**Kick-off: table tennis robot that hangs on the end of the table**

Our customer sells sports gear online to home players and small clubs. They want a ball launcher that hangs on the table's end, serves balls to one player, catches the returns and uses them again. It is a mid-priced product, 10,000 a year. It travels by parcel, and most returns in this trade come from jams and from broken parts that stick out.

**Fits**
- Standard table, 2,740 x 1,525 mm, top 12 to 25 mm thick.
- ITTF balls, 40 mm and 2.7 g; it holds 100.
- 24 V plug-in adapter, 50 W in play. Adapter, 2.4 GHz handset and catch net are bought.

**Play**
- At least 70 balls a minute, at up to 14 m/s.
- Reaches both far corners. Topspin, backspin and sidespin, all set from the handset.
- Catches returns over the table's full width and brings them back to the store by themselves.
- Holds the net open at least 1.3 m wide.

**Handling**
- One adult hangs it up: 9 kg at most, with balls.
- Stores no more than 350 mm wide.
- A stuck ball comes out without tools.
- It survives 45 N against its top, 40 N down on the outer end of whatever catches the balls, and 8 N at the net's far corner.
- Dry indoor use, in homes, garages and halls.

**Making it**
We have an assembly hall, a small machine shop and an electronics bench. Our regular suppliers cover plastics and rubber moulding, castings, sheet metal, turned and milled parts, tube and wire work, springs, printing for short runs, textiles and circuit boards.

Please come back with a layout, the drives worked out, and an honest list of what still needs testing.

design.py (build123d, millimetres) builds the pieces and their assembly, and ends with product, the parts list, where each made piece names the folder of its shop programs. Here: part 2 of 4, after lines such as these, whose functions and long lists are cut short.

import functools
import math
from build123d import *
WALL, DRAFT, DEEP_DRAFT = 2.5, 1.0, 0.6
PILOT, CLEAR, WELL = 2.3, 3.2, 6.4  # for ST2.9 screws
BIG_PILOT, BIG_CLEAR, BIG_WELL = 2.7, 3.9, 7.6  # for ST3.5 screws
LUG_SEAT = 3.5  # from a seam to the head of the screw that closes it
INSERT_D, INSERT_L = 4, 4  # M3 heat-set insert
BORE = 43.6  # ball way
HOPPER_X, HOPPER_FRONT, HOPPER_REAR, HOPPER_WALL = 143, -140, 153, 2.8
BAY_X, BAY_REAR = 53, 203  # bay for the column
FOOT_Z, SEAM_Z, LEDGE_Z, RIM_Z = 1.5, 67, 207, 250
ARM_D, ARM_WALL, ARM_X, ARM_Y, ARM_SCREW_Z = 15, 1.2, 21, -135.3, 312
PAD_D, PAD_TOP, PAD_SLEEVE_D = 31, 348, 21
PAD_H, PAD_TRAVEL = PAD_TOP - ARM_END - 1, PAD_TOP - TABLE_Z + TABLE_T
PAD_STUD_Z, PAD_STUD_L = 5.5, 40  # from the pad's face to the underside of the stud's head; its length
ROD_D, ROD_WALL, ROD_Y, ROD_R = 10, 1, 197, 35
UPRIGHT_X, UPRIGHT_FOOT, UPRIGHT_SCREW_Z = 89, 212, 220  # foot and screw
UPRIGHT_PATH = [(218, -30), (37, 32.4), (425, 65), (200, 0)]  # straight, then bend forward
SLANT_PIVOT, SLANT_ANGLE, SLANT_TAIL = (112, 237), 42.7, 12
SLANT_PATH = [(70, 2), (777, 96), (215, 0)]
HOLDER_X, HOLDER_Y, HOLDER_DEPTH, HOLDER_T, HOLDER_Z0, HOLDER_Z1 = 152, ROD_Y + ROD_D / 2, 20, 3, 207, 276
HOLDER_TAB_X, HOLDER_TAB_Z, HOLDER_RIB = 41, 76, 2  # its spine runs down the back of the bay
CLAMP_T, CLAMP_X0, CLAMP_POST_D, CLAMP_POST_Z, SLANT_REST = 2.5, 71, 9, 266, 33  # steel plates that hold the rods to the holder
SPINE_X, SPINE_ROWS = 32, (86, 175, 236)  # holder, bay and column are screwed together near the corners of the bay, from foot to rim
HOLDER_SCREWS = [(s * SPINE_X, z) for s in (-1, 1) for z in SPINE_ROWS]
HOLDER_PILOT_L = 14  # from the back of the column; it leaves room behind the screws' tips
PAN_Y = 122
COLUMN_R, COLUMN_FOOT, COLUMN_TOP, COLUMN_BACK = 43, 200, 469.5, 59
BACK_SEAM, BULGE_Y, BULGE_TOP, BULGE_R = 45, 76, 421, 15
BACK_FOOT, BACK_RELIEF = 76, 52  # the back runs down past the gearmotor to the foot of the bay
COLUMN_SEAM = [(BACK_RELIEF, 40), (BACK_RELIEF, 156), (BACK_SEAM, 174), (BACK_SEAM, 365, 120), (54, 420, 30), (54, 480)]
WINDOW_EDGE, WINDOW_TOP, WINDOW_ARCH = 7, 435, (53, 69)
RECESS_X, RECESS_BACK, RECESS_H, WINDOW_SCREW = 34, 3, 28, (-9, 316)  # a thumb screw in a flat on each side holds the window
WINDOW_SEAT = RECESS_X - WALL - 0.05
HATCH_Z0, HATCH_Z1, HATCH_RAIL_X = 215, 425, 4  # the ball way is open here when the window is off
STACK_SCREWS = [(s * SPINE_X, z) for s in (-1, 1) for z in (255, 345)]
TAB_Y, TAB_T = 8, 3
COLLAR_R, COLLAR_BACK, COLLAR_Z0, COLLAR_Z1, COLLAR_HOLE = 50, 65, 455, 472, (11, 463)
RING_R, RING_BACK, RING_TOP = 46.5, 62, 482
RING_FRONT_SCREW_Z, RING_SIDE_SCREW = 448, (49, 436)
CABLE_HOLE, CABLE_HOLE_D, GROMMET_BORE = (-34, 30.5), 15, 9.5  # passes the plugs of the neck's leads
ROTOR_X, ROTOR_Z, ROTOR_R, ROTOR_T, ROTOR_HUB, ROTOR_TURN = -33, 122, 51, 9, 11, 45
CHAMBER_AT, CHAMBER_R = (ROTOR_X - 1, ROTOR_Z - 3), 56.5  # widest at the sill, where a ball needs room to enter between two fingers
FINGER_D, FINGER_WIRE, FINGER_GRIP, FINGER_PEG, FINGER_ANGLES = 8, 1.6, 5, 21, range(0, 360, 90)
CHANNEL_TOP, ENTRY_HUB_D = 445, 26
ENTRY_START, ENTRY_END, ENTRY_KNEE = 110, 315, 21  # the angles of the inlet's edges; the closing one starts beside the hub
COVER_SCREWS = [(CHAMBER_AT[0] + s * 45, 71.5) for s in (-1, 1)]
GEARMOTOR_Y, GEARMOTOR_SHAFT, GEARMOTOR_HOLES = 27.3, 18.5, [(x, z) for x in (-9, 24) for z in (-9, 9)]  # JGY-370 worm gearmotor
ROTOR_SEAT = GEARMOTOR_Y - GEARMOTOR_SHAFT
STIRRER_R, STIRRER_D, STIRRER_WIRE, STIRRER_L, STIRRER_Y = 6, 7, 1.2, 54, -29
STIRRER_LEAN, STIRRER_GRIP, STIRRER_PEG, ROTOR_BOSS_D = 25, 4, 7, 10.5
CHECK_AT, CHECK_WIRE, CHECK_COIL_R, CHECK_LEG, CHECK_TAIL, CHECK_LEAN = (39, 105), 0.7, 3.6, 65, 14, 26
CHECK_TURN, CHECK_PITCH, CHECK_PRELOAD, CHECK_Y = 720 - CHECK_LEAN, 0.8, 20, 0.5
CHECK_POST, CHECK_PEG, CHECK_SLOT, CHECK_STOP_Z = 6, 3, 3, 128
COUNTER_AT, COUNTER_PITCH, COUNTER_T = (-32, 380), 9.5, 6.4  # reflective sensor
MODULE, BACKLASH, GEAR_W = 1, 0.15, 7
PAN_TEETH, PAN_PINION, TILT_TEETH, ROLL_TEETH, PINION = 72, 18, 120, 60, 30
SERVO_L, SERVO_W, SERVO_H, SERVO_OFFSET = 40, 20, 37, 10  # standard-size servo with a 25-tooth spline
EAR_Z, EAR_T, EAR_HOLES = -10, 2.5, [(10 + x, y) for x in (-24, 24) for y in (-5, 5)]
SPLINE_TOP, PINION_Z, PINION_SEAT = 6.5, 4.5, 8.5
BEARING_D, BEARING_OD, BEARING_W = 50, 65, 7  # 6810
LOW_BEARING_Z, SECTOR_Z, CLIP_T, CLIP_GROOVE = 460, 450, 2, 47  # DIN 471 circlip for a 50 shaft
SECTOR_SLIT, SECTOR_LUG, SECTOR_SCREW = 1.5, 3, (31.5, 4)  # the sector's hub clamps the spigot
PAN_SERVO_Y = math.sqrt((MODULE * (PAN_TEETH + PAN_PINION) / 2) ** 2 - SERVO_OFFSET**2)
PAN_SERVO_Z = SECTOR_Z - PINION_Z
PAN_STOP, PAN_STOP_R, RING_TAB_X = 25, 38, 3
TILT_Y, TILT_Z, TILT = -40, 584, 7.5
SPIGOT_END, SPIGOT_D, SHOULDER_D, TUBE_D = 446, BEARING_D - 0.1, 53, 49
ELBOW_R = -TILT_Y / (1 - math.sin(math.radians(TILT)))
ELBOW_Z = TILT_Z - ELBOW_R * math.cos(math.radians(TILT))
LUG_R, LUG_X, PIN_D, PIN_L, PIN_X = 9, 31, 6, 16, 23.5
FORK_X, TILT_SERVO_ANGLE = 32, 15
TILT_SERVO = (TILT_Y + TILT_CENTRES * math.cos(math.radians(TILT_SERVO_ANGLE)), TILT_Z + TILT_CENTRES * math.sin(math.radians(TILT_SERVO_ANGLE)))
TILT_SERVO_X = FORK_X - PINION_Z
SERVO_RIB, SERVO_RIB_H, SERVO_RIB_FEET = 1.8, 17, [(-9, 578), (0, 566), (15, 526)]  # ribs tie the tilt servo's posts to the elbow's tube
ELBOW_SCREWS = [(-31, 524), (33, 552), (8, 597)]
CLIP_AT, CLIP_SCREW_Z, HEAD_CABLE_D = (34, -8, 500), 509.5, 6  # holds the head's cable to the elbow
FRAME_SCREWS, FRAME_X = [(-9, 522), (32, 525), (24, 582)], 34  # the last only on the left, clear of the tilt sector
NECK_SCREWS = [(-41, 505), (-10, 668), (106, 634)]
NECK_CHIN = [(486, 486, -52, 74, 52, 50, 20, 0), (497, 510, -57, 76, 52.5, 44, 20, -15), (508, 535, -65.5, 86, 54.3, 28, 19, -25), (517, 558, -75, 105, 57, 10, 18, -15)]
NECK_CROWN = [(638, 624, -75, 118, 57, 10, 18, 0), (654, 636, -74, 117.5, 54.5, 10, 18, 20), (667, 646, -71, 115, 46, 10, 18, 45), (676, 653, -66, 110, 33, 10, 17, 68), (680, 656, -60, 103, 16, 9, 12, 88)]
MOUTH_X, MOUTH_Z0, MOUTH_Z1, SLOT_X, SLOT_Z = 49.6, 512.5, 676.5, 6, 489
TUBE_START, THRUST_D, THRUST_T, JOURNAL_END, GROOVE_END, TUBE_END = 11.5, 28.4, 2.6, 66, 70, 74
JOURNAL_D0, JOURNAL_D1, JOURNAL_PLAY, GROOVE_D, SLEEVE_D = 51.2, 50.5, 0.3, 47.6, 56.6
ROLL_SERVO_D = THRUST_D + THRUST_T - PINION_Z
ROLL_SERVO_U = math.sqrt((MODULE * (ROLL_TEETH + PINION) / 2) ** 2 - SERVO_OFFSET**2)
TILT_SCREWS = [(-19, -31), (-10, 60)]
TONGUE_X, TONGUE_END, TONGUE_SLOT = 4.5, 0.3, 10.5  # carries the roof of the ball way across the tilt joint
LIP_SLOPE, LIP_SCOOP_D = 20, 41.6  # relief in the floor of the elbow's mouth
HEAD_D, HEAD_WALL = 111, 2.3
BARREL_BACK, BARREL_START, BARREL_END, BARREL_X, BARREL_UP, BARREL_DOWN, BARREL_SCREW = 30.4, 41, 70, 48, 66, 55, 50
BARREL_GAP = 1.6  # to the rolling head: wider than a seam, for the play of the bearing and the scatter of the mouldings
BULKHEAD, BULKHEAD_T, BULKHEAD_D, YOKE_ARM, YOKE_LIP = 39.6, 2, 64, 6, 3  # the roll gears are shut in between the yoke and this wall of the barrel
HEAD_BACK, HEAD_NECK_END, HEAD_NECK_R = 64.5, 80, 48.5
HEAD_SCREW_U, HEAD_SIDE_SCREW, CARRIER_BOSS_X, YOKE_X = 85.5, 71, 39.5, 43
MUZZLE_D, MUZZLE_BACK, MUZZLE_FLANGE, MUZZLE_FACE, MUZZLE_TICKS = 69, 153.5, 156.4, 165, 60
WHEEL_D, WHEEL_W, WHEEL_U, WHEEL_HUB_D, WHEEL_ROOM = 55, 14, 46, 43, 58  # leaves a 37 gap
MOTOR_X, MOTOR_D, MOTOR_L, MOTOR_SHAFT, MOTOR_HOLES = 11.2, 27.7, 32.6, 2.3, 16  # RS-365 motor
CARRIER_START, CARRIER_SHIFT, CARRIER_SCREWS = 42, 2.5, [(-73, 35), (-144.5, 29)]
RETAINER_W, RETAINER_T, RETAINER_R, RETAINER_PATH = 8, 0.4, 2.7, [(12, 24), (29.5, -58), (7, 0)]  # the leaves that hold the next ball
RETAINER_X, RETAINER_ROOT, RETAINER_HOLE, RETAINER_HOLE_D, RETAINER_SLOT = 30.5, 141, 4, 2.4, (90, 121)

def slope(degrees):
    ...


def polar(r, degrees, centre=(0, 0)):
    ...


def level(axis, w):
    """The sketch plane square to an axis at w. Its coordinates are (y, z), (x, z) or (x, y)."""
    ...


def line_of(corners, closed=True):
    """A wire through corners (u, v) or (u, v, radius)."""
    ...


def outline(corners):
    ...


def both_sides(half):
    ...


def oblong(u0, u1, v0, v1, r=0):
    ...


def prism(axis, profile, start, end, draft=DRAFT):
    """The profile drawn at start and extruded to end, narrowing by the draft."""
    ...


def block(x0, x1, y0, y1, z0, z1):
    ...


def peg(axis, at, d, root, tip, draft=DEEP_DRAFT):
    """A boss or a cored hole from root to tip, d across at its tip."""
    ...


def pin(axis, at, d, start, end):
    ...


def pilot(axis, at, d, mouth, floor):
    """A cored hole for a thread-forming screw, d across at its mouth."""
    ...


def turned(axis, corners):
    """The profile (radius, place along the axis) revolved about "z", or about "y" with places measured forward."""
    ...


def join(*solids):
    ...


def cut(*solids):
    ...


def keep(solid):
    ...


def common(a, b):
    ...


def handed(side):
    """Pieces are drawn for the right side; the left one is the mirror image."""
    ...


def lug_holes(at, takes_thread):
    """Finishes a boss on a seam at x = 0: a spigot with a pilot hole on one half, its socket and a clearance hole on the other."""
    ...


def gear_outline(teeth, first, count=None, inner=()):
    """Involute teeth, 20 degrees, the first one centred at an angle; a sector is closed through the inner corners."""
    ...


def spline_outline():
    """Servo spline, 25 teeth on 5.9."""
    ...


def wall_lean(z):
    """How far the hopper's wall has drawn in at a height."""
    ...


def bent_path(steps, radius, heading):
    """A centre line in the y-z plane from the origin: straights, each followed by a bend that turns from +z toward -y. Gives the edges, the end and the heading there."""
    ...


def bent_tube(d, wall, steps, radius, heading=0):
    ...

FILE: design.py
def make_pad():
    """Its origin is the middle of its face. It is moulded over an M6 bolt, and screws down until the robot hangs upright on a top of 12 to 25."""
    bore, r, floor = ARM_D / 2 + 0.4, PAD_SLEEVE_D / 2, -PAD_STUD_Z - 1
    with BuildPart() as pad:
        join(turned("z", [(0, 0), (PAD_D / 2, 0, 2), (PAD_D / 2, -5, 1), (r + 0.2, -5.5, 1), (r - 0.2, -PAD_H, 0.4), (bore + 1.2, -PAD_H), (bore, floor), (0, floor)]))
        cut(make_pad_stud())
    return pad.part


def make_pad_stud():
    return make_bolt(PAD_STUD_L).moved(Pos(0, 0, -PAD_STUD_Z))


def make_upright_rod():
    with BuildPart() as rod:
        join(bent_tube(ROD_D, ROD_WALL, UPRIGHT_PATH, ROD_R))
        cut(pin("y", (0, UPRIGHT_SCREW_Z - UPRIGHT_FOOT), 4.2, -ROD_D, ROD_D))
    return rod.part


def make_slanting_rod():
    with BuildPart() as rod:
        join(bent_tube(ROD_D, ROD_WALL, SLANT_PATH, ROD_R))
        cut(pin("y", (0, SLANT_TAIL), 4.2, -ROD_D, ROD_D))
    return rod.part


def holder_plan(inset):
    x, z0, z1, tab = HOLDER_X - inset, HOLDER_Z0 + inset, HOLDER_Z1 - inset, HOLDER_TAB_X - inset
    return outline(both_sides([(tab, HOLDER_TAB_Z + inset, 8 - inset), (tab, z0, 4 + inset), (x, z0, 10 - inset), (x, z1, 6 - inset)]))


def clamp_screws():
    """Right side: the posts on both sides of the upright rod, the post on which the spread rod rests, the upright's foot, and the pivot."""
    clear = (ROD_D + CLAMP_POST_D) / 2
    rest = polar(clear + ROD_D / 2 * slope(DEEP_DRAFT), SLANT_ANGLE - 90, polar(SLANT_REST, SLANT_ANGLE, SLANT_PIVOT))
    return [*[(UPRIGHT_X + s * (clear + 0.2), CLAMP_POST_Z) for s in (-1, 1)], rest, (UPRIGHT_X, UPRIGHT_SCREW_Z), SLANT_PIVOT]


def holder_ribs():
    """A truss between the screws' bosses: the rods twist the holder."""
    inner, outer, rest, foot, pivot = clamp_screws()
    x, tip, low, high = HOLDER_TAB_X - WALL / 2, HOLDER_X - WALL / 2, HOLDER_Z0 + WALL / 2, HOLDER_Z1 - WALL / 2
    corner = (rest[0] - 8, low)
    half = [((x, low), (x, high)), ((-x, low), (x, high)), ((x, low), inner), ((x, high), foot), (inner, outer), (inner, foot), (outer, pivot), (foot, pivot), (pivot, rest), (pivot, corner), (rest, corner), (outer, rest)]
    ties = [(rest, (tip, rest[1])), (foot, (foot[0], low)), *[(at, (at[0], high)) for at in (inner, outer, rest)], ((x / 2, HOLDER_TAB_Z + WALL / 2), (x / 2, low))]
    rungs = [((-x, z), (x, z)) for z in (SPINE_ROWS[0] + 10, SPINE_ROWS[1] - 10, low)]
    return [*rungs, *[((s * a[0], a[1]), (s * b[0], b[1])) for s in (-1, 1) for a, b in half + ties]]


def rib_outline(a, b, thickness):
    square = math.degrees(math.atan2(b[1] - a[1], b[0] - a[0])) + 90
    return outline([polar(s * thickness / 2, square, end) for end, s in ((a, 1), (a, -1), (b, -1), (b, 1))])


def make_rod_holder():
    back, rim, front = HOLDER_Y + HOLDER_T, HOLDER_Y + HOLDER_DEPTH, ROD_Y - ROD_D / 2
    screws, posts, outer = mirrored(clamp_screws()), mirrored(clamp_screws()[:3]), clamp_screws()[1]
    with BuildPart() as holder:
        join(prism("y", holder_plan(0), rim, HOLDER_Y, DEEP_DRAFT))
        cut(prism("y", holder_plan(WALL), rim, back, DEEP_DRAFT))
        join(*[prism("y", rib_outline(a, b, HOLDER_RIB + 0.2), back, rim - 1, DEEP_DRAFT) for a, b in holder_ribs()], *[peg("y", at, CLAMP_POST_D, back, rim) for at in screws])
        join(*[peg("y", (x, z), 12, HOLDER_Y + 1, BAY_REAR - wall_lean(z)) for x, z in HOLDER_SCREWS if BAY_REAR - wall_lean(z) < HOLDER_Y], *[peg("y", at, CLAMP_POST_D, HOLDER_Y, front) for at in posts])
        # lower down the spine lies on the leaning wall of the bay
        cut(prism("x", outline([(BAY_REAR, SEAM_Z), (BAY_REAR - wall_lean(SPINE_ROWS[1] - 8), SPINE_ROWS[1] - 8), (ROD_Y, SEAM_Z)]), -BAY_X, BAY_X, 0))
        # stops for the folded rods
        stop = SLANT_PIVOT[0] - ROD_D / 2 + ROD_D / 2 * slope(DEEP_DRAFT)
        join(*[prism("y", oblong(s * outer[0], s * stop, outer[1] - 1.5, outer[1] + 1.5), HOLDER_Y, front + 1, DEEP_DRAFT) for s in (-1, 1)])
        cut(*[pin("y", at, BIG_CLEAR, ROD_Y, rim) for at in HOLDER_SCREWS], *[peg("y", at, 4.3, end, HOLDER_Y + HOLDER_T / 2) for at in screws for end in (front, rim)])
    return holder.part


def clamp_outline():
    x, z = clamp_screws()[2]
    return [(CLAMP_X0, UPRIGHT_FOOT, 4), (SLANT_PIVOT[0], UPRIGHT_FOOT, 4), (HOLDER_X - 1, z - 6, 4), (HOLDER_X - 1, HOLDER_Z1 - 1, 4), (CLAMP_X0, HOLDER_Z1 - 1, 4)]


def make_rod_clamp():
    """Grips the upright rod above and below, and is the front cheek of the slanting rod's fork. The left one is the same piece, turned over."""
    with BuildPart() as clamp:
        with BuildSketch():
            add(outline(clamp_outline()))
            with Locations(*clamp_screws()):
                Circle(2, mode=Mode.SUBTRACT)
        extrude(amount=CLAMP_T)
    return clamp.part


# ---------------------------------------------------------------- column and feeder; the origin is on the pan axis


def d_plan(r, back, corner, flare=0):
    """Round toward the front and square at the back."""
    tangent = polar(r, -flare)
    x = tangent[0] + (back - tangent[1]) * slope(flare)
    sides = line_of([tangent, (x, back, corner), (-x, back, corner), (-tangent[0], tangent[1])], closed=False)
    return Face(Wire([*sides.edges(), Edge.make_three_point_arc(tangent, (0, -r), (-tangent[0], tangent[1]))]))


def column_x(y, inset=0):
    """Half the width of the column's straight sides."""
    return COLUMN_R - inset + y * slope(DEEP_DRAFT)


def column_tube(inset):
    return prism("z", d_plan(COLUMN_R - inset, 90, 0, DEEP_DRAFT), 150, 480, 0)


def column_span():
    """What lies between the drafted top and bottom edges of the column."""
    rise = 120 * slope(DEEP_DRAFT)
    seam = COLUMN_SEAM[-1][0]
    return prism("x", outline([(seam - 120, COLUMN_FOOT + rise), (seam + 120, COLUMN_FOOT - rise), (seam + 120, COLUMN_TOP + rise), (seam - 120, COLUMN_TOP - rise)]), -70, 70, 0)


def behind_seam():
    return prism("x", outline([*COLUMN_SEAM, (120, 480), (120, COLUMN_SEAM[0][1])]), -70, 70, 0)


def window_side(gap):
    """The window as seen from the side."""
    a, b = WINDOW_ARCH
    y, z = WINDOW_EDGE - a, WINDOW_TOP - b
    arc = Edge.make_ellipse(a - gap, b - gap, start_angle=0, end_angle=90).moved(Pos(y, z))
    sides = line_of([(y, WINDOW_TOP - gap), (y, 150), (WINDOW_EDGE - gap, 150), (WINDOW_EDGE - gap, z)], closed=False)
    return prism("x", Face(Wire([arc, *sides.edges()])), -70, 70, 0)


def column_side_holes(side):
    return pin("x", RING_SIDE_SCREW, CLEAR, side * (COLUMN_R - 4), side * 70)


def make_column_front():
    with BuildPart() as column:
        join(column_tube(0))
        cut(column_tube(WALL), behind_seam(), window_side(0))
        keep(column_span())
        # tabs for back and channel
        for x, z in STACK_SCREWS:
            join(prism("y", oblong(x - math.copysign(6, x), math.copysign(COLUMN_R - 1, x), z - 12, z + 12), TAB_Y, TAB_Y + TAB_T, 0))
        cut(*[pin("y", at, CLEAR, TAB_Y, TAB_Y + TAB_T) for at in STACK_SCREWS], column_side_holes(-1), column_side_holes(1))
        cut(pin("y", (0, RING_FRONT_SCREW_Z), CLEAR, -50, -30), pin("y", (0, RING_FRONT_SCREW_Z), WELL, -50, 1 - COLUMN_R))
    return column.part


def window_recess(side, grow):
    """The flat round a thumb screw; grown by a wall, it is the back of that flat."""
    z, half = WINDOW_SCREW[1], RECESS_H / 2 + grow
    depth = RECESS_BACK + COLUMN_R
    x = RECESS_X - grow + (RECESS_BACK + grow - WINDOW_SCREW[0]) * slope(DEEP_DRAFT)
    sections = [oblong(side * (x - lean), side * 60, z - half - lean, z + half + lean).outer_wire().moved(level("y", y).location) for y, lean in ((RECESS_BACK + grow, 0), (RECESS_BACK + grow - depth, depth * slope(DEEP_DRAFT)))]
    return Solid.make_loft(sections, ruled=True)


def window_hole(side):
    return pin("x", WINDOW_SCREW, CLEAR, side * (RECESS_X - WALL - 0.5), side * 70)


def make_window():
    """It is the door of the ball way: two thumb screws free it, and it draws off forward."""
    with BuildPart() as window:
        join(column_tube(0))
        cut(column_tube(WALL))
        keep(window_side(0.2))
        keep(column_span())
        join(*[common(window_recess(s, WALL), column_tube(1)) for s in (-1, 1)])
        cut(*[window_recess(s, 0) for s in (-1, 1)], window_hole(-1), window_hole(1))
        # rails that close the front of the ball way
        join(*[prism("y", oblong(s * HATCH_RAIL_X - 0.9, s * HATCH_RAIL_X + 0.9, HATCH_Z0 + 0.5, HATCH_Z1 - 0.5), WALL / 2 - COLUMN_R, -BORE / 2, DEEP_DRAFT) for s in (-1, 1)])
    return window.part


def column_back_body(inset):
    seam = BACK_SEAM
    x, y, flat = column_x(seam, inset), BULGE_Y - inset, COLUMN_BACK - inset
    plan = both_sides([(x + 5 * slope(DEEP_DRAFT), seam - 5), (x - (y - seam) * slope(DEEP_DRAFT), y, BULGE_R - inset)])
    top = BULGE_TOP - 1.4 * inset
    shoulder = outline([(y + 8, top - 9 - y + flat), (flat, top, 8 + inset), (flat, 490), (y + 8, 490)])
    return prism("z", outline(plan), BACK_FOOT, COLUMN_TOP, 0) - prism("x", shoulder, -70, 70, 0)


def column_back_wells():
    return [peg("y", at, WELL, BULGE_Y + 1, TAB_Y + TAB_T + WALL) for at in STACK_SCREWS]


def column_back_pilots():
    return [pilot("y", at, BIG_PILOT + 0.15, BULGE_Y + 6, BULGE_Y - HOLDER_PILOT_L) for at in HOLDER_SCREWS]


def make_column_back():
    bay = lambda z: BAY_REAR - HOPPER_WALL - wall_lean(z) - PAN_Y
    with BuildPart() as back:
        join(column_back_body(0))
        cut(column_back_body(WALL))
        # two ribs run from the foot through all bosses and wells
        ribs = [prism("y", oblong(s * SPINE_X - 1.1, s * SPINE_X + 1.1, SPINE_ROWS[0], STACK_SCREWS[-1][1]), BULGE_Y, BACK_SEAM + 1, DEEP_DRAFT) for s in (-1, 1)]
        join(*[common(solid, column_back_body(1)) for solid in [*ribs, *[peg("y", at, 7.5, BULGE_Y, BULGE_Y - HOLDER_PILOT_L - 2) for at in HOLDER_SCREWS]]])
        keep(behind_seam())
        join(*[common(peg("y", at, WELL + 3.6, BULGE_Y, TAB_Y + TAB_T), column_back_body(1) + block(-41, 41, 0, 50, 200, 400)) for at in STACK_SCREWS])
        join(*[peg("y", at, 8, BULGE_Y - 4, bay(at[1])) - column_back_body(1.5) for at in HOLDER_SCREWS])
        cut(*column_back_wells(), *[pin("y", at, CLEAR, 0, 20) for at in STACK_SCREWS], *column_back_pilots())
    return back.part


def channel_body(grow, side):
    """Half of the rotor chamber and of the ball way, from the seam at y = 0 to one side."""
    half = BORE / 2 + grow
    chamber = peg("y", CHAMBER_AT, 2 * (CHAMBER_R + grow), 0, side * half, DRAFT)
    lean = half * slope(DRAFT)
    way = prism("z", outline(both_sides([(half + lean, 0), (half, side * half)])), ROTOR_Z, CHANNEL_TOP, 0)
    return chamber + way


def check_stop():
    """A point on the inner side of the check spring's leg, at a height."""
    x, z = polar(CHECK_COIL_R + CHECK_WIRE / 2, 180 + CHECK_LEAN, CHECK_AT)
    return lambda height: (x - (height - z) * slope(CHECK_LEAN), height)


def check_peg():
    """Where the tail of the check spring bears."""
    return CHECK_AT[0] - CHECK_COIL_R - (CHECK_WIRE + CHECK_PEG) / 2, CHECK_AT[1] - CHECK_TAIL + 3


def channel_notches():
    """The slot of the check spring, whose sloping end sets the lean of its leg, and a window for the counter's beam."""
    half, on_leg, top = BORE / 2, check_stop(), CHECK_AT[1] + CHECK_LEG + 2
    low = on_leg(CHECK_STOP_Z - 8)
    slot = outline([(half - 2, CHECK_STOP_Z), on_leg(CHECK_STOP_Z), low, (low[0], top), (half - 2, top)])
    return [prism("y", slot, -CHECK_SLOT / 2, CHECK_SLOT / 2, 0), block(-half - 5, -half + 2, -2.5, 2.5, COUNTER_AT[1] - 6, COUNTER_AT[1] + 6)]


def check_bracket():
    """The outline of the plates between which the check spring's coil and tail lie."""
    x, z = CHECK_AT
    return outline([(10, z - CHECK_TAIL - 1), (x - 1, z - CHECK_TAIL - 1, 2), (x + 5, z - 2, 4), (x + 5, z + 5, 4.5), (10, z + 5)])


def channel_half(side):
    """What both halves have: the shell, the ears, and the blade that strips the balls off the rotor."""
    half = BORE / 2
    join(channel_body(WALL, side))
    for x, z in STACK_SCREWS:
        join(prism("y", oblong(math.copysign(half, x), x + math.copysign(4.5, x), z - 6, z + 6, 2), 0, side * WALL, 0))
    join(*[peg("y", at, 14, 0, side * WALL) for at in COVER_SCREWS])
    cut(channel_body(0, side))
    join(prism("y", oblong(-half - WALL, -half - 0.1, ROTOR_Z + 12, CHAMBER_AT[1] + CHAMBER_R + 1), side * (half + 1), side * (ROTOR_T / 2 + 1), DEEP_DRAFT))
    cut(*channel_notches())


def counter_holes():
    return [(COUNTER_AT[0], COUNTER_AT[1] + s * COUNTER_PITCH / 2) for s in (-1, 1)]


def channel_inlet():
    """The chamber's front is open down to its rim, from where the fingers leave the blade to where they begin to lift.

    The closing edge is slanted, so that it turns away a ball that is only half in.
    """
    axis, knee, reach, front = (ROTOR_X, ROTOR_Z), (ROTOR_X + ENTRY_KNEE, ROTOR_Z), 3 * CHAMBER_R, -BORE / 2 - 2 * WALL
    sector = outline([axis, polar(reach, ENTRY_START, axis), polar(reach, (ENTRY_START + ENTRY_END) / 2, axis), polar(reach, ENTRY_END, knee), (*knee, 10)])
    return common(prism("y", sector, -BORE / 2, front, 0), pin("y", CHAMBER_AT, 2 * CHAMBER_R, 0, front)) + pin("y", axis, ENTRY_HUB_D, -BORE / 2, front)


def make_channel():
    floor, x, z = BORE / 2, *COUNTER_AT
    motor = [(ROTOR_X + dx, ROTOR_Z + dz) for dx, dz in GEARMOTOR_HOLES]
    with BuildPart() as channel:
        channel_half(1)
        join(*[peg("y", at, 7.5, 0, TAB_Y) for at in STACK_SCREWS], *[peg("y", at, 6.5, 0, 9) for at in COVER_SCREWS])
        join(*[peg("y", at, 10, floor + 1, GEARMOTOR_Y) for at in motor])
        join(prism("y", oblong(x - 4, -floor - 1.2, z - 9, z + 9), COUNTER_T / 2, COUNTER_T / 2 + WALL, 0), *[peg("y", at, 5, COUNTER_T / 2, 11) for at in counter_holes()])
        # the check spring's post and the peg for its tail, on a ribbed bracket
        bracket = [prism("y", check_bracket(), WALL, 2 * WALL, 0), prism("y", oblong(floor - 8, CHECK_AT[0], CHECK_AT[1] - 1, CHECK_AT[1] + 1), 2 * WALL, 10)]
        join(*[solid - channel_body(1, 1) for solid in bracket])
        join(peg("y", CHECK_AT, CHECK_POST, WALL, 0), peg("y", CHECK_AT, CHECK_POST, 2 * WALL, 11), pin("y", check_peg(), CHECK_PEG, WALL, 0.2))
        cut(*[pin("y", at, CLEAR, 0, TAB_Y) for at in STACK_SCREWS], *[pin("y", at, PILOT, 0, 12) for at in [*COVER_SCREWS, CHECK_AT]], *[pin("y", at, 1.7, 0, 12) for at in counter_holes()])
        cut(*[pin("y", at, 6.2, floor, GEARMOTOR_Y - WALL) for at in motor], *[pin("y", at, 3.3, floor, GEARMOTOR_Y) for at in motor], pin("y", (ROTOR_X, ROTOR_Z), 12, floor, GEARMOTOR_Y))
    return channel.part


def window_insert_hole(side):
    return pin("x", WINDOW_SCREW, INSERT_D, side * (WINDOW_SEAT - INSERT_L - 3), side * 70)


def make_channel_cover():
    half = BORE / 2
    with BuildPart() as cover:
        channel_half(-1)
        join(*[peg("y", at, 6.4, 0, -13) for at in STACK_SCREWS], *[peg("x", WINDOW_SCREW, 2 * INSERT_D, s * (half + 1), s * WINDOW_SEAT) for s in (-1, 1)])
        # an ear that keeps the check spring on its post
        join(prism("y", check_bracket(), 0, -WALL, 0) - channel_body(1, -1))
        cut(*[pin("y", at, CLEAR, 0, -WALL) for at in [*COVER_SCREWS, CHECK_AT]], *[pin("y", at, PILOT + 0.1, 0, -13) for at in STACK_SCREWS], window_insert_hole(-1), window_insert_hole(1))
        # where the balls come in and the stirring springs come out, and the hatch behind the window
        cut(channel_inlet())
        cut(block(-half, half, -30, -half, HATCH_Z0, HATCH_Z1))
    return cover.part


def d_section(grow=0):
    """6 mm shaft with a flat at 5.5."""
    r, flat = 3 + grow, 2.5 + grow
    half = math.sqrt(r**2 - flat**2)
    return Face(Wire([Edge.make_three_point_arc((half, flat), (0, -r), (-half, flat)), Edge.make_line((-half, flat), (half, flat))]))


def d_shaft(start, end):
    return prism("y", d_section(), start, end, 0)


def rotor_hub(inset):
    half = ROTOR_HUB - inset
    return oblong(-half, half, -half, half, 7 - inset)


def rotor_cores():
    """They hollow the hub from behind, and leave a spoke behind each finger."""
    spokes = [prism("y", oblong(-1.8, 1.8, 0, ROTOR_HUB), -ROTOR_T / 2, ROTOR_T / 2 + 1, DEEP_DRAFT).rotate(Axis.Y, angle) for angle in FINGER_ANGLES]
    pockets = prism("y", rotor_hub(2), ROTOR_T / 2, WALL - ROTOR_T / 2) - [peg("y", (0, 0), 10.8, -ROTOR_T, ROTOR_T), *spokes]
    return pockets.solids()


def rotor_slides():
    """The room in front of the hub, on both sides of the plane in which the stirring springs lean."""
    room = oblong(-ROTOR_HUB - 1, ROTOR_HUB + 1, STIRRER_Y - STIRRER_PEG - 3, -ROTOR_T / 2)
    return [prism("z", room, 0, s * 2 * ROTOR_R, -DEEP_DRAFT) for s in (-1, 1)]


def rotor_well():
    return peg("y", (0, 0), 6.2, STIRRER_Y - 2 * STIRRER_PEG, ROTOR_SEAT - WALL)


def stirrer_seats():
    """Where the stirring springs stand on the rotor; z runs along each spring."""
    return [Pos(s * STIRRER_R, STIRRER_Y, 0) * Rot(0, 0, s * STIRRER_LEAN) * Rot(90, 0, 0) for s in (-1, 1)]


def make_rotor():
    half, end = ROTOR_T / 2, BORE / 2 - 1
    with BuildPart() as rotor:
        join(prism("y", rotor_hub(0), 0, half), prism("y", rotor_hub(0), 0, -half), peg("y", (0, 0), ROTOR_BOSS_D, 0, end))
        cut(*rotor_slides())
        # each finger's first coils grip its peg, which then tapers to a round tip
        r, grip, tip = FINGER_D / 2 - FINGER_WIRE, ROTOR_HUB + FINGER_GRIP, ROTOR_HUB + FINGER_PEG
        finger_peg = turned("z", [(0, ROTOR_HUB - 1), (r + 0.05, ROTOR_HUB - 1), (r + 0.05, grip), (r - 0.03, grip + 1), (r - 0.1, tip, 1), (0, tip)])
        join(*[finger_peg.rotate(Axis.Y, angle) for angle in FINGER_ANGLES])
        # a stem reaches out of the chamber and forks into the pegs of the stirring springs, whose end coils open over them
        r, seat, fork = STIRRER_D / 2 - STIRRER_WIRE, STIRRER_D / 2, -STIRRER_R / math.sin(math.radians(STIRRER_LEAN))
        branch = turned("z", [(0, fork), (seat, fork), (seat, 0), (r + 0.07, 0), (r + 0.07, STIRRER_GRIP), (r - 0.4, STIRRER_PEG), (0, STIRRER_PEG)])
        join(pin("y", (0, 0), ROTOR_BOSS_D, 0, STIRRER_Y + 2), *[branch.moved(place) for place in stirrer_seats()])
        # the flat of the D-bore drives it; a screw draws its floor against the end of the shaft
        cut(prism("y", d_section(0.03 + (end - ROTOR_SEAT) * slope(DEEP_DRAFT)), end, ROTOR_SEAT, DEEP_DRAFT))
        cut(rotor_well(), pin("y", (0, 0), CLEAR, 0, end), *rotor_cores())
    return rotor.part

def make_finger():
    """A close-wound spring that pushes one ball; its peg backs the inner half.

    It lifts 9 N to the full height, where the queue asks 2.3. Driven against a jammed ball with the feeder's
    1 N m it bears about 600 N mm, of the 700 that the wire springs back from.
    """
    with BuildPart() as spring:
        with BuildSketch():
            Circle(FINGER_D / 2)
            Circle(FINGER_D / 2 - FINGER_WIRE, mode=Mode.SUBTRACT)
        extrude(amount=ROTOR_R - ROTOR_HUB)
    return spring.part


def make_stirrer():
    """An open coil that sweeps a cone in front of the inlet and breaks the arches of the heap."""
    with BuildPart() as spring:
        with BuildSketch():
            Circle(STIRRER_D / 2)
            Circle(STIRRER_D / 2 - STIRRER_WIRE, mode=Mode.SUBTRACT)
        extrude(amount=STIRRER_L)
    return spring.part


def make_check_spring():
    """A torsion spring whose long leg is a pawl; its origin is the tip that holds up the queue, and the leg runs along z.

    It turns freely on its post. Its tail bears on a peg, and the preload of 11 N mm keeps the leg on the end of its slot.
    A rising ball winds it 13 degrees further, to 550 MPa, and it springs back under the ball at the top of the finger's stroke.
    """
    coil = Edge.make_helix(CHECK_PITCH, CHECK_PITCH * CHECK_TURN / 360, CHECK_COIL_R, lefthand=True)
    coil = coil.moved(Plane((0, -CHECK_COIL_R, CHECK_LEG), x_dir=(0, 1, 0), z_dir=(-1, 0, 0)).location)
    tail = Vector(0, 0, CHECK_TAIL).rotate(Axis.X, CHECK_TURN)
    with BuildPart() as spring:
        with BuildSketch():
            Circle(CHECK_WIRE / 2)
        sweep(path=Wire([Edge.make_line((0, 0, 0), coil @ 0), coil, Edge.make_line(coil @ 1, coil @ 1 + tail)]))
    return spring.part


def collar_holes():
    x, z = COLLAR_HOLE
    return [pin("y", (s * x, z), 2.2, -70, -COLLAR_R + 4.5) for s in (-1, 1)]


def collar_room(inset):
    return common(prism("z", d_plan(COLLAR_R - inset, COLLAR_BACK - inset, 12 - inset), COLLAR_Z0, COLLAR_Z1), column_span())


def make_collar():
    with BuildPart() as collar:
        join(prism("z", d_plan(COLLAR_R, COLLAR_BACK, 12), COLLAR_Z0, COLLAR_Z1))
        # ribs that centre it on the column
        ribs = [prism("z", rib, COLLAR_Z1, COLLAR_Z0 + 9) for rib in (oblong(-60, 60, -0.8, 0.8), oblong(-60, 60, 39.2, 40.8), oblong(-0.8, 0.8, -60, 70))]
        column = prism("z", d_plan(COLUMN_R + 0.3, COLUMN_BACK + 0.3, 0, DEEP_DRAFT), COLLAR_Z0, COLLAR_Z1, DEEP_DRAFT)
        cut(collar_room(2) - [rib - column for rib in ribs], *collar_holes())
        cut(prism("z", d_plan(COLUMN_R - 1.8, COLUMN_BACK - 2, 2, DEEP_DRAFT), COLLAR_Z0, COLLAR_Z1, 0))
    return collar.part


def pan_posts():
    return [(x - SERVO_OFFSET, PAN_SERVO_Y + y) for x, y in EAR_HOLES]


def ring_cores():
    return [peg("z", at, 3.2, RING_TOP + 1, PAN_SERVO_Z + EAR_Z + EAR_T + 10) for at in pan_posts()]


def ring_holes():
    y, z = RING_SIDE_SCREW
    return [pin("y", (0, RING_FRONT_SCREW_Z), PILOT, -70, -32), *[pin("x", (y, z), INSERT_D, s * 33.5, s * 70) for s in (-1, 1)]]


def make_pan_ring():
    under, ears, seat = RING_TOP - WALL, PAN_SERVO_Z + EAR_Z + EAR_T, BEARING_OD / 2 - 0.04
    y, z = RING_SIDE_SCREW
    wall = column_x(y, WALL) - 0.03
    with BuildPart() as ring:
        join(prism("z", d_plan(RING_R, RING_BACK, 10), COLLAR_Z1, RING_TOP))
        cut(prism("z", d_plan(RING_R - WALL, RING_BACK - WALL, 7.5), COLLAR_Z1, under))
        # bearing housing, servo posts and screw tabs
        join(peg("z", (0, 0), BEARING_OD + 5, under, LOW_BEARING_Z), *[peg("z", at, 6.4, under, ears) for at in pan_posts()])
        for s in (-1, 1):
            join(common(prism("z", oblong(s * 34.7, s * 45, y - 4.3, y + 4.3), under, z - 4.5, DEEP_DRAFT), block(-wall, wall, 0, 60, 400, under)))
        join(common(prism("z", oblong(-RING_TAB_X, RING_TAB_X, -COLUMN_R, -seat - 0.3), under, RING_FRONT_SCREW_Z - 4, DEEP_DRAFT), column_tube(WALL + 0.03)))
        low, high = LOW_BEARING_Z + BEARING_W, RING_TOP - BEARING_W
        cut(turned("z", [(0, LOW_BEARING_Z), (seat + 0.3, LOW_BEARING_Z), (seat, LOW_BEARING_Z + 0.5), (seat, low), (seat - 1.7, low), (seat - 1.6, high), (seat, high), (seat, RING_TOP - 0.5), (seat + 0.3, RING_TOP), (0, RING_TOP)]))
        cut(*ring_cores(), *[pilot("z", at, PILOT, ears, ears + 11) for at in pan_posts()], *ring_holes())
        cut(pin("z", CABLE_HOLE, CABLE_HOLE_D, under, RING_TOP))
    return ring.part


def make_spacer():
    """Stands between the inner rings of the pan bearings."""
    r, height = BEARING_D / 2, RING_TOP - LOW_BEARING_Z - 2 * BEARING_W
    with BuildPart() as spacer:
        with BuildSketch(Plane.XZ):
            add(outline([(r + 0.1, 0), (r + 2.3, 0), (r + 2.2, height), (r + 0.2, height)]))
        revolve(axis=Axis.Z)
    return spacer.part


PAN_MESH = math.degrees(math.atan2(PAN_SERVO_Y, -SERVO_OFFSET))


def sector_hole():
    """For the screw that draws the slit shut."""
    return pin("y", SECTOR_SCREW, CLEAR, -60, 0) + pin("y", SECTOR_SCREW, PILOT, 0, 10)


def pan_stop():
    """The right lug, with a gusset behind it; at the end of the travel its face lies flat on the ring's tab."""
    x, root = RING_TAB_X - (RING_TOP - WALL - SECTOR_Z) * slope(DEEP_DRAFT), 2 - BEARING_D / 2
    lug = [(x, root), (x, -PAN_STOP_R, 0.6), (x + 4.2, -PAN_STOP_R, 1), (x + 5.2, root)]
    gusset = [(x + 2, root), (x + 2, 1.5 - PAN_STOP_R), (x + 4, 1.5 - PAN_STOP_R), (x + 15, root + 3)]
    return [prism("z", outline(corners), 0, height, DEEP_DRAFT).rotate(Axis.Z, PAN_STOP) for corners, height in ((lug, GEAR_W - 0.2), (gusset, WALL))]


def make_pan_sector():
    r, count = BEARING_D / 2, 13
    first, last = PAN_MESH - 6 * 360 / PAN_TEETH, PAN_MESH + 6 * 360 / PAN_TEETH
    with BuildPart() as sector:
        join(prism("z", gear_outline(PAN_TEETH, first, count, [polar(r, last + 8), polar(r, first - 8)]), 0, GEAR_W, 0))
        join(turned("z", [(r - 5, 0), (r + 3.5, 0), (r + 3.3, GEAR_W), (r + 1.7, GEAR_W + 1), (r + 1.6, LOW_BEARING_Z - SECTOR_Z), (r - 5, LOW_BEARING_Z - SECTOR_Z)]))
        join(prism("z", oblong(r, SECTOR_SCREW[0] + 3.6, -SECTOR_SLIT / 2 - SECTOR_LUG, SECTOR_SLIT / 2 + 6), 0, 2 * SECTOR_SCREW[1], DEEP_DRAFT))
        join(*pan_stop(), *[solid.mirror(Plane.YZ) for solid in pan_stop()])
        cut(peg("z", (0, 0), SPIGOT_D + 0.1, 20, 0) - block(-2.45, 2.45, -r - 1, -r + 1.3, 0, GEAR_W))
        cut(prism("z", oblong(r - 2, r + 15, -SECTOR_SLIT / 2 - 0.1, SECTOR_SLIT / 2 + 0.1), 12, 0, DEEP_DRAFT), sector_hole())
        pocket = peg("z", (0, 0), 2 * r + 14.5, GEAR_W + 1, WALL, 1) - peg("z", (0, 0), 2 * r + 7.2, 0, GEAR_W + 1, 1)
        cut(common(pocket, prism("z", outline([(0, 0), polar(60, first + 2), polar(60, last - 2)]), 20, 0, 0)))
    return sector.part


def make_pinion(teeth):
    """Sits on a servo's spline; a gap faces +x."""
    root = MODULE * (teeth / 2 - 1.25)
    with BuildPart() as pinion:
        join(prism("z", gear_outline(teeth, 180 / teeth), PINION_Z, PINION_Z + GEAR_W, 0))
        cut(peg("z", (0, 0), 2 * root - 5, PINION_Z + GEAR_W, PINION_SEAT, 2))
        if root > 10:
            cut(peg("z", (0, 0), 2 * root - 5, PINION_Z, PINION_SEAT - WALL, 2))
        join(peg("z", (0, 0), 10, PINION_SEAT - 1, 2))
        cut(prism("z", spline_outline(), 0, SPLINE_TOP, 0), pin("z", (0, 0), CLEAR, 0, 20))
    return pinion.part


# ---------------------------------------------------------------- neck


RIGHT = block(0, 200, -300, 300, -200, 800)
TILT_FRAME = Pos(0, TILT_Y, TILT_Z) * Rot(-TILT, 0, 0)


def elbow_bend(d):
    disc = Face(Wire.make_circle(d / 2, Plane.XY.offset(ELBOW_Z)))
    return Solid.revolve(disc, 90 - TILT, Axis((0, -ELBOW_R, ELBOW_Z), (1, 0, 0)))


def elbow_way(d):
    """The ball way up the spigot, round the bend and on past the tilt lugs."""
    return [pin("z", (0, 0), d, SPIGOT_END - 10, ELBOW_Z), elbow_bend(d), pin("y", (0, 0), d, 0, -20).moved(TILT_FRAME)]


def tilt_servo_posts():
    return [(TILT_SERVO[0] + y, TILT_SERVO[1] + z) for y, z in EAR_HOLES]


def tilt_servo_ribs():
    """A frame round the tilt servo, and struts down to the tube: they keep the pinion in mesh when the servo stalls."""
    _, (front, upper), _, (rear, _) = tilt_servo_posts()
    low, high = [TILT_SERVO[1] + s * (SERVO_W / 2 + SERVO_RIB) for s in (-1, 1)]
    around = lambda grow: oblong(front - grow, rear + grow, low - grow, high + grow, SERVO_RIB + grow)
    frame = prism("x", around(SERVO_RIB / 2), 0, SERVO_RIB_H, DEEP_DRAFT) - prism("x", around(-SERVO_RIB / 2), 0, SERVO_RIB_H, -DEEP_DRAFT)
    heads = [(front, upper), (front + 4, low), (rear - 6, low)]
    return [frame, *[prism("x", rib_outline(*ends, SERVO_RIB), 0, SERVO_RIB_H, DEEP_DRAFT) for ends in zip(heads, SERVO_RIB_FEET)]]


def frame_screws(side):
    return FRAME_SCREWS if side < 0 else FRAME_SCREWS[:2]


def elbow_cores(side):
    return [peg("x", at, 3.4, -1, FRAME_X - 10) for at in frame_screws(side)[1:]]


def keyway():
    """For the pan sector."""
    return block(-1, 2.5, -BEARING_D, -CLIP_GROOVE / 2, SPIGOT_END, SECTOR_Z + GEAR_W + 0.5)


def tongue_slot():
    """The tongue of the tilt tube swings into it as the head rises."""
    return block(-1, TONGUE_X + 0.6, -1, TONGUE_SLOT, BORE / 2 - 4, TUBE_D / 2 + 2).moved(TILT_FRAME)


def lip_scoop():
    """The floor of the elbow's mouth falls away, so that the ball way stays open under the tongue with the head down."""
    return pin("y", (0, (LIP_SCOOP_D - BORE) / 2), LIP_SCOOP_D, 0, -10).moved(TILT_FRAME * Rot(LIP_SLOPE, 0, 0))


def make_elbow(side):
    r, groove, tube, shoulder = SPIGOT_D / 2, CLIP_GROOVE / 2, TUBE_D / 2, SHOULDER_D / 2
    clip, (y, z) = SECTOR_Z - CLIP_T - 0.4, TILT_SERVO
    spigot = [(0, SPIGOT_END - 3), (r - 0.5, SPIGOT_END + 0.4), (r, SPIGOT_END + 1.2), (r, clip), (groove, clip), (groove, SECTOR_Z), (r, SECTOR_Z), (r, RING_TOP), (shoulder, RING_TOP), (shoulder, RING_TOP + 6), (tube, RING_TOP + 10), (tube, ELBOW_Z), (0, ELBOW_Z)]
    upper = [(y + 42, z - 16, 4), (y + 42, z + 15, 4), (y - 22, z + 15, 4), (1, 602, 3)] if side > 0 else [(41, 590, 6), (17, 592), (14, 603, 3), (1, 603, 3)]
    clip_screw, clip_seat = (CLIP_AT[1], CLIP_SCREW_Z), CLIP_AT[0] - HEAD_CABLE_D / 2 - 1
    web = [(20, 496), (41, 517, 8), *([(41, 562, 10)] if side > 0 else []), *upper, (-12, 585)]
    with BuildPart() as elbow:
        join(turned("z", spigot), elbow_bend(TUBE_D))
        keep(RIGHT)
        join(prism("x", outline(web), 0, WALL, 0), prism("x", outline([(-20, 512), (-37, 519, 3), (-37, 529, 3), (-20, 536)]), 0, WALL, 0))
        join(peg("x", (TILT_Y, TILT_Z), 2 * LUG_R - 0.3, 20.5, LUG_X))
        join(*[peg("x", at, 7, 0, 9 if side > 0 else LUG_SEAT) for at in ELBOW_SCREWS])
        join(peg("x", FRAME_SCREWS[0], 7, 18, FRAME_X), *[peg("x", at, 7, 0, FRAME_X) for at in frame_screws(side)[1:]])
        if side > 0:
            join(*[peg("x", at, 6.4, 0, TILT_SERVO_X + EAR_Z) for at in tilt_servo_posts()], peg("x", clip_screw, 6.4, 18, clip_seat), *tilt_servo_ribs())
            cut(pilot("x", clip_screw, PILOT, clip_seat, clip_seat - 8.2))
            cut(block(-1, 20, y - SERVO_OFFSET - 0.3, y - SERVO_OFFSET + SERVO_L + 0.3, z - SERVO_W / 2 - 0.3, z + SERVO_W / 2 + 0.3))
            cut(*[pilot("x", at, PILOT, TILT_SERVO_X + EAR_Z, WALL) for at in tilt_servo_posts()])
        for way in elbow_way(BORE):
            cut(way)
        for at in ELBOW_SCREWS:
            lug_holes(at, side > 0)
        cut(pin("x", (TILT_Y, TILT_Z), PIN_D - 0.05, PIN_X, LUG_X), *elbow_cores(side), *[pilot("x", at, PILOT, FRAME_X, FRAME_X - 10) for at in frame_screws(side)])
        cut(keyway(), tongue_slot(), lip_scoop())
        handed(side)
    return elbow.part


def neck_section(row, inset, across=0, drop=0):
    """Half of the neck's outline, on a plane that slopes from front to rear, up in the chin and down in the crown; across is its draft."""
    z0, z1, y0, y1, half, r0, r1, lean = row
    sink, step = inset * math.sin(math.radians(lean)) + drop, inset * math.cos(math.radians(lean))
    along, ends = Vector(0, y1 - y0, z1 - z0), inset * (1.1 if lean < 0 else 1)
    normal = Vector(1, 0, slope(across)).cross(along).normalized()
    plane = Plane((0, y0, z0 - sink), x_dir=along.cross(normal), z_dir=normal)
    x, seam, draft = half - step, -1 if inset else 0, half * slope(DRAFT)
    wire = line_of([(seam, ends), (x, ends + draft, r0 - step), (x, along.length - ends - draft, r1 - step), (seam, along.length - ends)])
    return wire.moved(plane.location)


@functools.cache
def neck_body(inset):
    chin = [neck_section(NECK_CHIN[0], inset, DEEP_DRAFT + 0.1, 1 if inset else 0), *[neck_section(row, inset) for row in NECK_CHIN[1:]]]
    crown = [*[neck_section(row, inset) for row in NECK_CROWN[:-1]], neck_section(NECK_CROWN[-1], inset, -2)]
    return Solid.make_loft(chin) + Solid.make_loft([chin[-1], crown[0]], ruled=True) + Solid.make_loft(crown)


def neck_openings():
    """The mouth that the head's barrel swings in, and the cable slot under it."""
    mouth = outline([(-5, MOUTH_Z0), (MOUTH_X, MOUTH_Z0 + 0.7, 48), (MOUTH_X, MOUTH_Z1 - 0.7, 44), (-5, MOUTH_Z1)])
    return [prism("y", mouth, -100, -60, 0), block(-5, SLOT_X, -100, -46, SLOT_Z, MOUTH_Z0 + 5)]


def neck_wells(side):
    seat = LUG_SEAT if side < 0 else 8
    return [peg("x", at, WELL - 0.4, 70, seat) for at in NECK_SCREWS] + [peg("x", at, WELL - 0.4, 70, FRAME_X + WALL) for at in frame_screws(side)]


def make_neck(side):
    with BuildPart() as neck:
        join(neck_body(0))
        cut(neck_body(WALL))
        cut(*neck_openings())
        # bosses
        bosses = [peg("x", at, 9.4, 70, 0) for at in NECK_SCREWS] + [peg("x", at, 9.4, 70, FRAME_X) for at in frame_screws(side)]
        join(*[common(boss, neck_body(1)) for boss in bosses])
        cut(*neck_wells(side), *[pin("x", at, CLEAR, FRAME_X, FRAME_X + 3) for at in frame_screws(side)])
        for at in NECK_SCREWS:
            lug_holes(at, side > 0)
        handed(side)
    return neck.part


# ---------------------------------------------------------------- tilt tube and head; the origin is on the tilt axis


TILT_MESH = TILT_SERVO_ANGLE + TILT
SECTOR_TEETH = (11, 10)  # below and above the one in mesh


def fork_outline():
    return outline([(-TUBE_START - WALL, -10), (8, -7, 6), (8, 7, 6), (-TUBE_START - WALL, 10)])


def servo_pocket(grow):
    """The roll servo lies in it, held by its ears."""
    return prism("y", outline([(-1, ROLL_SERVO_U - SERVO_W / 2 - 0.3 - grow), (SERVO_L / 2 + 0.1 + grow, ROLL_SERVO_U - SERVO_W / 2 - 0.08 - grow), (SERVO_L / 2 + 0.1 + grow, ROLL_SERVO_U + SERVO_W / 2 + 0.08 + grow), (-1, ROLL_SERVO_U + SERVO_W / 2 + 0.3 + grow)]), -ROLL_SERVO_D + 2, 2, 0)


def tube_mouth():
    """What is cut from the rear end of the tube. It leaves a lead-in, and a tongue that runs the roof back to the tilt axis.

    The queue bears on the outside of the bend, and so meets no lip there.
    """
    bore, tube = BORE / 2, TUBE_D / 2
    mouth = turned("y", [(0, -1), (tube + 1, -1), (tube + 1, TUBE_START + 0.5), (bore + 1.5, TUBE_START), (bore - 0.5, TUBE_START + 4), (0, TUBE_START + 4)])
    roof = math.sqrt(bore**2 - TONGUE_X**2) - 0.1
    return mouth - prism("z", outline([(-1, 2), (TONGUE_X, 2), (TONGUE_X, -TUBE_START - 0.6), (tube, -TUBE_START - 0.6), (tube, -THRUST_D), (-1, -THRUST_D)]), roof, TUBE_D, 0)


def make_tilt_tube(side):
    bore, tube, ear = BORE / 2, TUBE_D / 2, -ROLL_SERVO_D - EAR_Z
    profile = [(bore + 1.2, TONGUE_END), (tube - 0.2, TONGUE_END), (tube, TUBE_START + 2), (tube, THRUST_D - 3), (29, THRUST_D - 2.5), (29, THRUST_D - 0.2), (JOURNAL_D0 / 2, THRUST_D), (JOURNAL_D1 / 2, JOURNAL_END - 0.1), (GROOVE_D / 2, JOURNAL_END), (GROOVE_D / 2, GROOVE_END), (JOURNAL_D1 / 2, GROOVE_END + 0.1), (JOURNAL_D1 / 2 - 0.1, TUBE_END - 1), (bore + 0.6, TUBE_END), (bore, TUBE_END - 0.5), (bore, TONGUE_END + 2.4)]
    pitch = 360 / TILT_TEETH
    first, last, root = TILT_MESH - SECTOR_TEETH[0] * pitch, TILT_MESH + SECTOR_TEETH[1] * pitch, MODULE * (TILT_TEETH / 2 - 1.25)
    with BuildPart() as tilt:
        join(common(turned("y", profile), RIGHT) - tube_mouth(), common(servo_pocket(WALL), prism("x", oblong(2 - ROLL_SERVO_D, 2, 0, 100), -1, 30, DEEP_DRAFT)))
        keep(RIGHT)
        # ribs under the servo's pocket, the screw lugs, and the fork with its pylon
        ribs = [prism("x", oblong(y - 1.2, y + 1.2, 10, ROLL_SERVO_U - 11), 0, 18, DEEP_DRAFT) for y in (-14, -22)]
        lugs = [prism("x", oblong(y - 5, y + 5, z - 5, z + 5 + 3 * (z < 0), 2), 0, WALL, 0) for y, z in TILT_SCREWS] + [peg("x", at, 7, 0, 9 if side > 0 else LUG_SEAT) for at in TILT_SCREWS]
        pylon = prism("x", oblong(-THRUST_D + 0.3, -TUBE_START - 0.4, -10.2, 10.2), 18, FORK_X + WALL, DEEP_DRAFT) - prism("x", oblong(-THRUST_D - 2, -TUBE_START - 3.3, -7.6, 7.6), FORK_X + WALL, 18, DEEP_DRAFT)
        fork_root = prism("z", outline([(18, -TUBE_START - WALL), (FORK_X, -TUBE_START - WALL), (FORK_X, 0.2 - TUBE_START), (18, -TUBE_START)]), -10, 10, 0)
        join(*[solid - pin("y", (0, 0), BORE + 3.5, 0, -40) for solid in [*ribs, *lugs, pylon, fork_root]])
        join(prism("x", fork_outline(), FORK_X, FORK_X + WALL, 0))
        if side > 0:
            sector = prism("x", gear_outline(TILT_TEETH, first, sum(SECTOR_TEETH) + 1, [polar(5, last + 40), polar(5, first - 40)]), FORK_X, FORK_X + GEAR_W, 0)
            recess = outline([polar(2, TILT_MESH), *[polar(root - WALL, first + 2 + k * (last - first - 4) / 4) for k in range(5)]])
            join(sector - prism("x", recess, FORK_X + GEAR_W, FORK_X + WALL, 2))
        join(peg("x", (0, 0), 12, LUG_X + 0.2, FORK_X + GEAR_W + 0.5))
        cut(servo_pocket(0), block(0, 30, ear - EAR_T - 0.1, ear + 0.1, ROLL_SERVO_U - 9.3, ROLL_SERVO_U + 9.3), pin("x", (0, 0), PIN_D + 0.2, 0, 50))
        for at in TILT_SCREWS:
            lug_holes(at, side > 0)
        handed(side)
    return tilt.part


ROLL_MESH = math.degrees(math.atan2(ROLL_SERVO_U, -SERVO_OFFSET))


def sleeve(deeper=0):
    return peg("y", (0, 0), SLEEVE_D - 0.6, -THRUST_D - THRUST_T, 0.2 - JOURNAL_END - deeper)


def sleeve_dog(side, play):
    """A dog of the wheel carrier; with play, its slot in the end of the sleeve."""
    return block(side * (JOURNAL_D1 / 2 + 0.8 - 20 * play), side * (SLEEVE_D / 2 + 1), -JOURNAL_END, 3 + 2 * play - JOURNAL_END, -4 - play, 4 + play)


def make_roll_gear():
    """Ring gear and plain bearing of the head."""
    start, end = THRUST_D + THRUST_T, JOURNAL_END - 0.2
    with BuildPart() as gear:
        join(prism("y", gear_outline(ROLL_TEETH, ROLL_MESH), -start, -start - GEAR_W, 0), sleeve())
        cut(sleeve_dog(-1, 0.08), sleeve_dog(1, 0.08))
        cut(turned("y", [(0, start), ((JOURNAL_D0 + JOURNAL_PLAY) / 2 + 0.5, start), ((JOURNAL_D0 + JOURNAL_PLAY) / 2, start + 0.8), ((JOURNAL_D1 + JOURNAL_PLAY) / 2, end), (0, end)]))
    return gear.part


def yoke_holes():
    return [pin("x", (-BARREL_SCREW, 0), PILOT, s * (YOKE_X - 9), s * 70) for s in (-1, 1)]


def barrel_loft(*rows):
    """Through rows of (distance forward, how far the outline is grown there)."""
    def section(d, grow):
        power = lambda v: math.copysign(abs(v) ** (2 / (2.3 if v > 0 else 2)), v)
        turns = [(k + 0.5) * math.pi / 12 for k in range(24)]
        spots = [((BARREL_X + grow) * math.copysign(power(math.copysign(math.cos(t), math.sin(t))), math.cos(t)), -d, ((BARREL_UP if math.sin(t) > 0 else BARREL_DOWN) + grow) * power(math.sin(t))) for t in turns]
        return Wire([Edge.make_spline(spots[6:] + spots[:6], periodic=True, parameters=list(range(25)))])

    return Solid.make_loft([section(*row) for row in rows], ruled=True)


def barrel_body(inset, start=BARREL_BACK):
    return barrel_loft(*[(d, (d - BARREL_START) * slope(DRAFT) - inset) for d in (start, BARREL_END + inset)])


def gear_room():
    """The inside of the barrel behind its bulkhead; the yoke's lip centres its mouth."""
    return barrel_loft((BARREL_BACK - 1, 0.1 - HEAD_WALL), (BULKHEAD, -HEAD_WALL - 0.1))


def make_yoke():
    """Thrust ring of the roll bearing and back wall of the roll gears; its dogs sit in the tilt tube's pylons.

    The barrel butts on its rim all round, is centred by its lip and keyed by its arms, and is screwed to these.
    """
    front, half, lip, pinion = -THRUST_D - THRUST_T + 0.1, YOKE_ARM / 2, BARREL_BACK + YOKE_LIP, (-SERVO_OFFSET, ROLL_SERVO_U)
    with BuildPart() as yoke:
        join(barrel_loft((BARREL_BACK - 0.5, -HEAD_WALL), (lip, -HEAD_WALL - 0.4)))
        cut(barrel_loft((BARREL_BACK - 1, -HEAD_WALL - 2), (lip + 1, -HEAD_WALL - 1.9)))
        cut(pin("y", pinion, MODULE * PINION + 7, 0, -lip - 1), block(-70, 70, -lip - 1, 0, -half - 3, half + 3))
        join(barrel_loft((THRUST_D, -0.5), (BARREL_BACK, -0.6)), pin("y", (0, 0), SLEEVE_D, -THRUST_D, front))
        for s in (-1, 1):
            arm = prism("y", oblong(s * (YOKE_X - 8.3), s * (YOKE_X + 2), -half, half), -BARREL_BACK, -BARREL_SCREW - 4.5, DEEP_DRAFT)
            join(common(arm, block(-YOKE_X, YOKE_X, -100, 0, -5, 5)))
            join(prism("y", oblong(s * 29.6, s * 32.6, -7.4, 7.4), -THRUST_D, -THRUST_D + 7))
        cut(pin("y", (0, 0), JOURNAL_D0 + 0.4, 0, -50), pin("y", pinion, 12, 0, -50), *yoke_holes())
    return yoke.part


def barrel_holes():
    return [pin("x", (-BARREL_SCREW, 0), CLEAR, s * (YOKE_X - 1), s * 70) + pin("x", (-BARREL_SCREW, 0), WELL - 0.4, s * (YOKE_X + 2.2), s * 70) for s in (-1, 1)]


def barrel_end():
    """What is cut away in front, so that the rim follows the back of the head."""
    rim = BARREL_GAP - HEAD_BACK
    end = both_sides([(57, rim, 30), (70, rim - 4.6), (120, rim - 4.6), (120, -120)])
    return prism("x", outline([(c[1], c[0], *c[2:]) for c in end]), -100, 100, 0)


def make_barrel():
    front = BULKHEAD + BULKHEAD_T
    with BuildPart() as barrel:
        join(barrel_body(0))
        cut(gear_room(), barrel_body(HEAD_WALL, front))
        # the bulkhead clears the roll bearing, and its slots fit the yoke's arms; pads for the screws
        cut(pin("y", (0, 0), BULKHEAD_D, -BULKHEAD, -front), block(-YOKE_X, YOKE_X, -front, -BULKHEAD, -YOKE_ARM / 2, YOKE_ARM / 2))
        join(*[prism("y", oblong(s * YOKE_X, s * (BARREL_X - 1.2), -5, 5), -front, -BARREL_SCREW - 6, DEEP_DRAFT) for s in (-1, 1)])
        cut(barrel_end(), *barrel_holes())
    return barrel.part


def carrier_way(grow):
    lip = GROOVE_D / 2 + 0.25
    return turned("y", [(0, CARRIER_START - 10), (JOURNAL_D1 / 2 + 0.4 + grow, CARRIER_START - 10), (JOURNAL_D1 / 2 + 0.4 + grow, JOURNAL_END + 0.2), (lip + grow, JOURNAL_END + 0.2), (lip + grow, GROOVE_END - 0.2), (JOURNAL_D1 / 2 + 0.4 + grow, GROOVE_END - 0.2), (JOURNAL_D1 / 2 + 0.4 + grow, TUBE_END + 0.4), (BORE / 2 + 0.8 + grow, TUBE_END + 0.6), (BORE / 2 + grow, TUBE_END + 3), (BORE / 2 + grow, MUZZLE_FACE), (0, MUZZLE_FACE)])


def motor_plate(inset):
    return outline(both_sides([(24 - inset, 12 - inset), (15.4 - inset, WHEEL_U + 17 - inset, 14 - inset)])).moved(Pos(-HEAD_D, 0))


def lip_relief():
    """Next to the seam the lip is cut away, so that it passes the tilt tube's collar."""
    return common(pin("y", (0, 0), JOURNAL_D1 + 0.8, -JOURNAL_END + 1, -GROOVE_END), block(-1, 15, -100, 0, -40, 40))


def wheel_rooms():
    """Room for the carrier's own wheel, and the way in for the other."""
    return [peg("x", (-HEAD_D, s * WHEEL_U), WHEEL_ROOM, -1, depth) for s, depth in ((1, MOTOR_X - WALL), (-1, 25))]


def make_retainer():
    """Two of these leaves narrow the ball way to 36, and hold the next ball 9 short of the treads whichever way the head points.

    Each gives 0.5 N a millimetre. The feeder pushes a ball through with under 1 N, and the leaves flick it into the wheels.
    """
    with BuildPart() as leaf:
        with BuildSketch():
            Rectangle(RETAINER_W, RETAINER_T)
        sweep(path=Wire(bent_path(RETAINER_PATH, RETAINER_R, 0)[0]))
        cut(pin("y", (0, RETAINER_HOLE), RETAINER_HOLE_D, -1, 1))
    return leaf.part
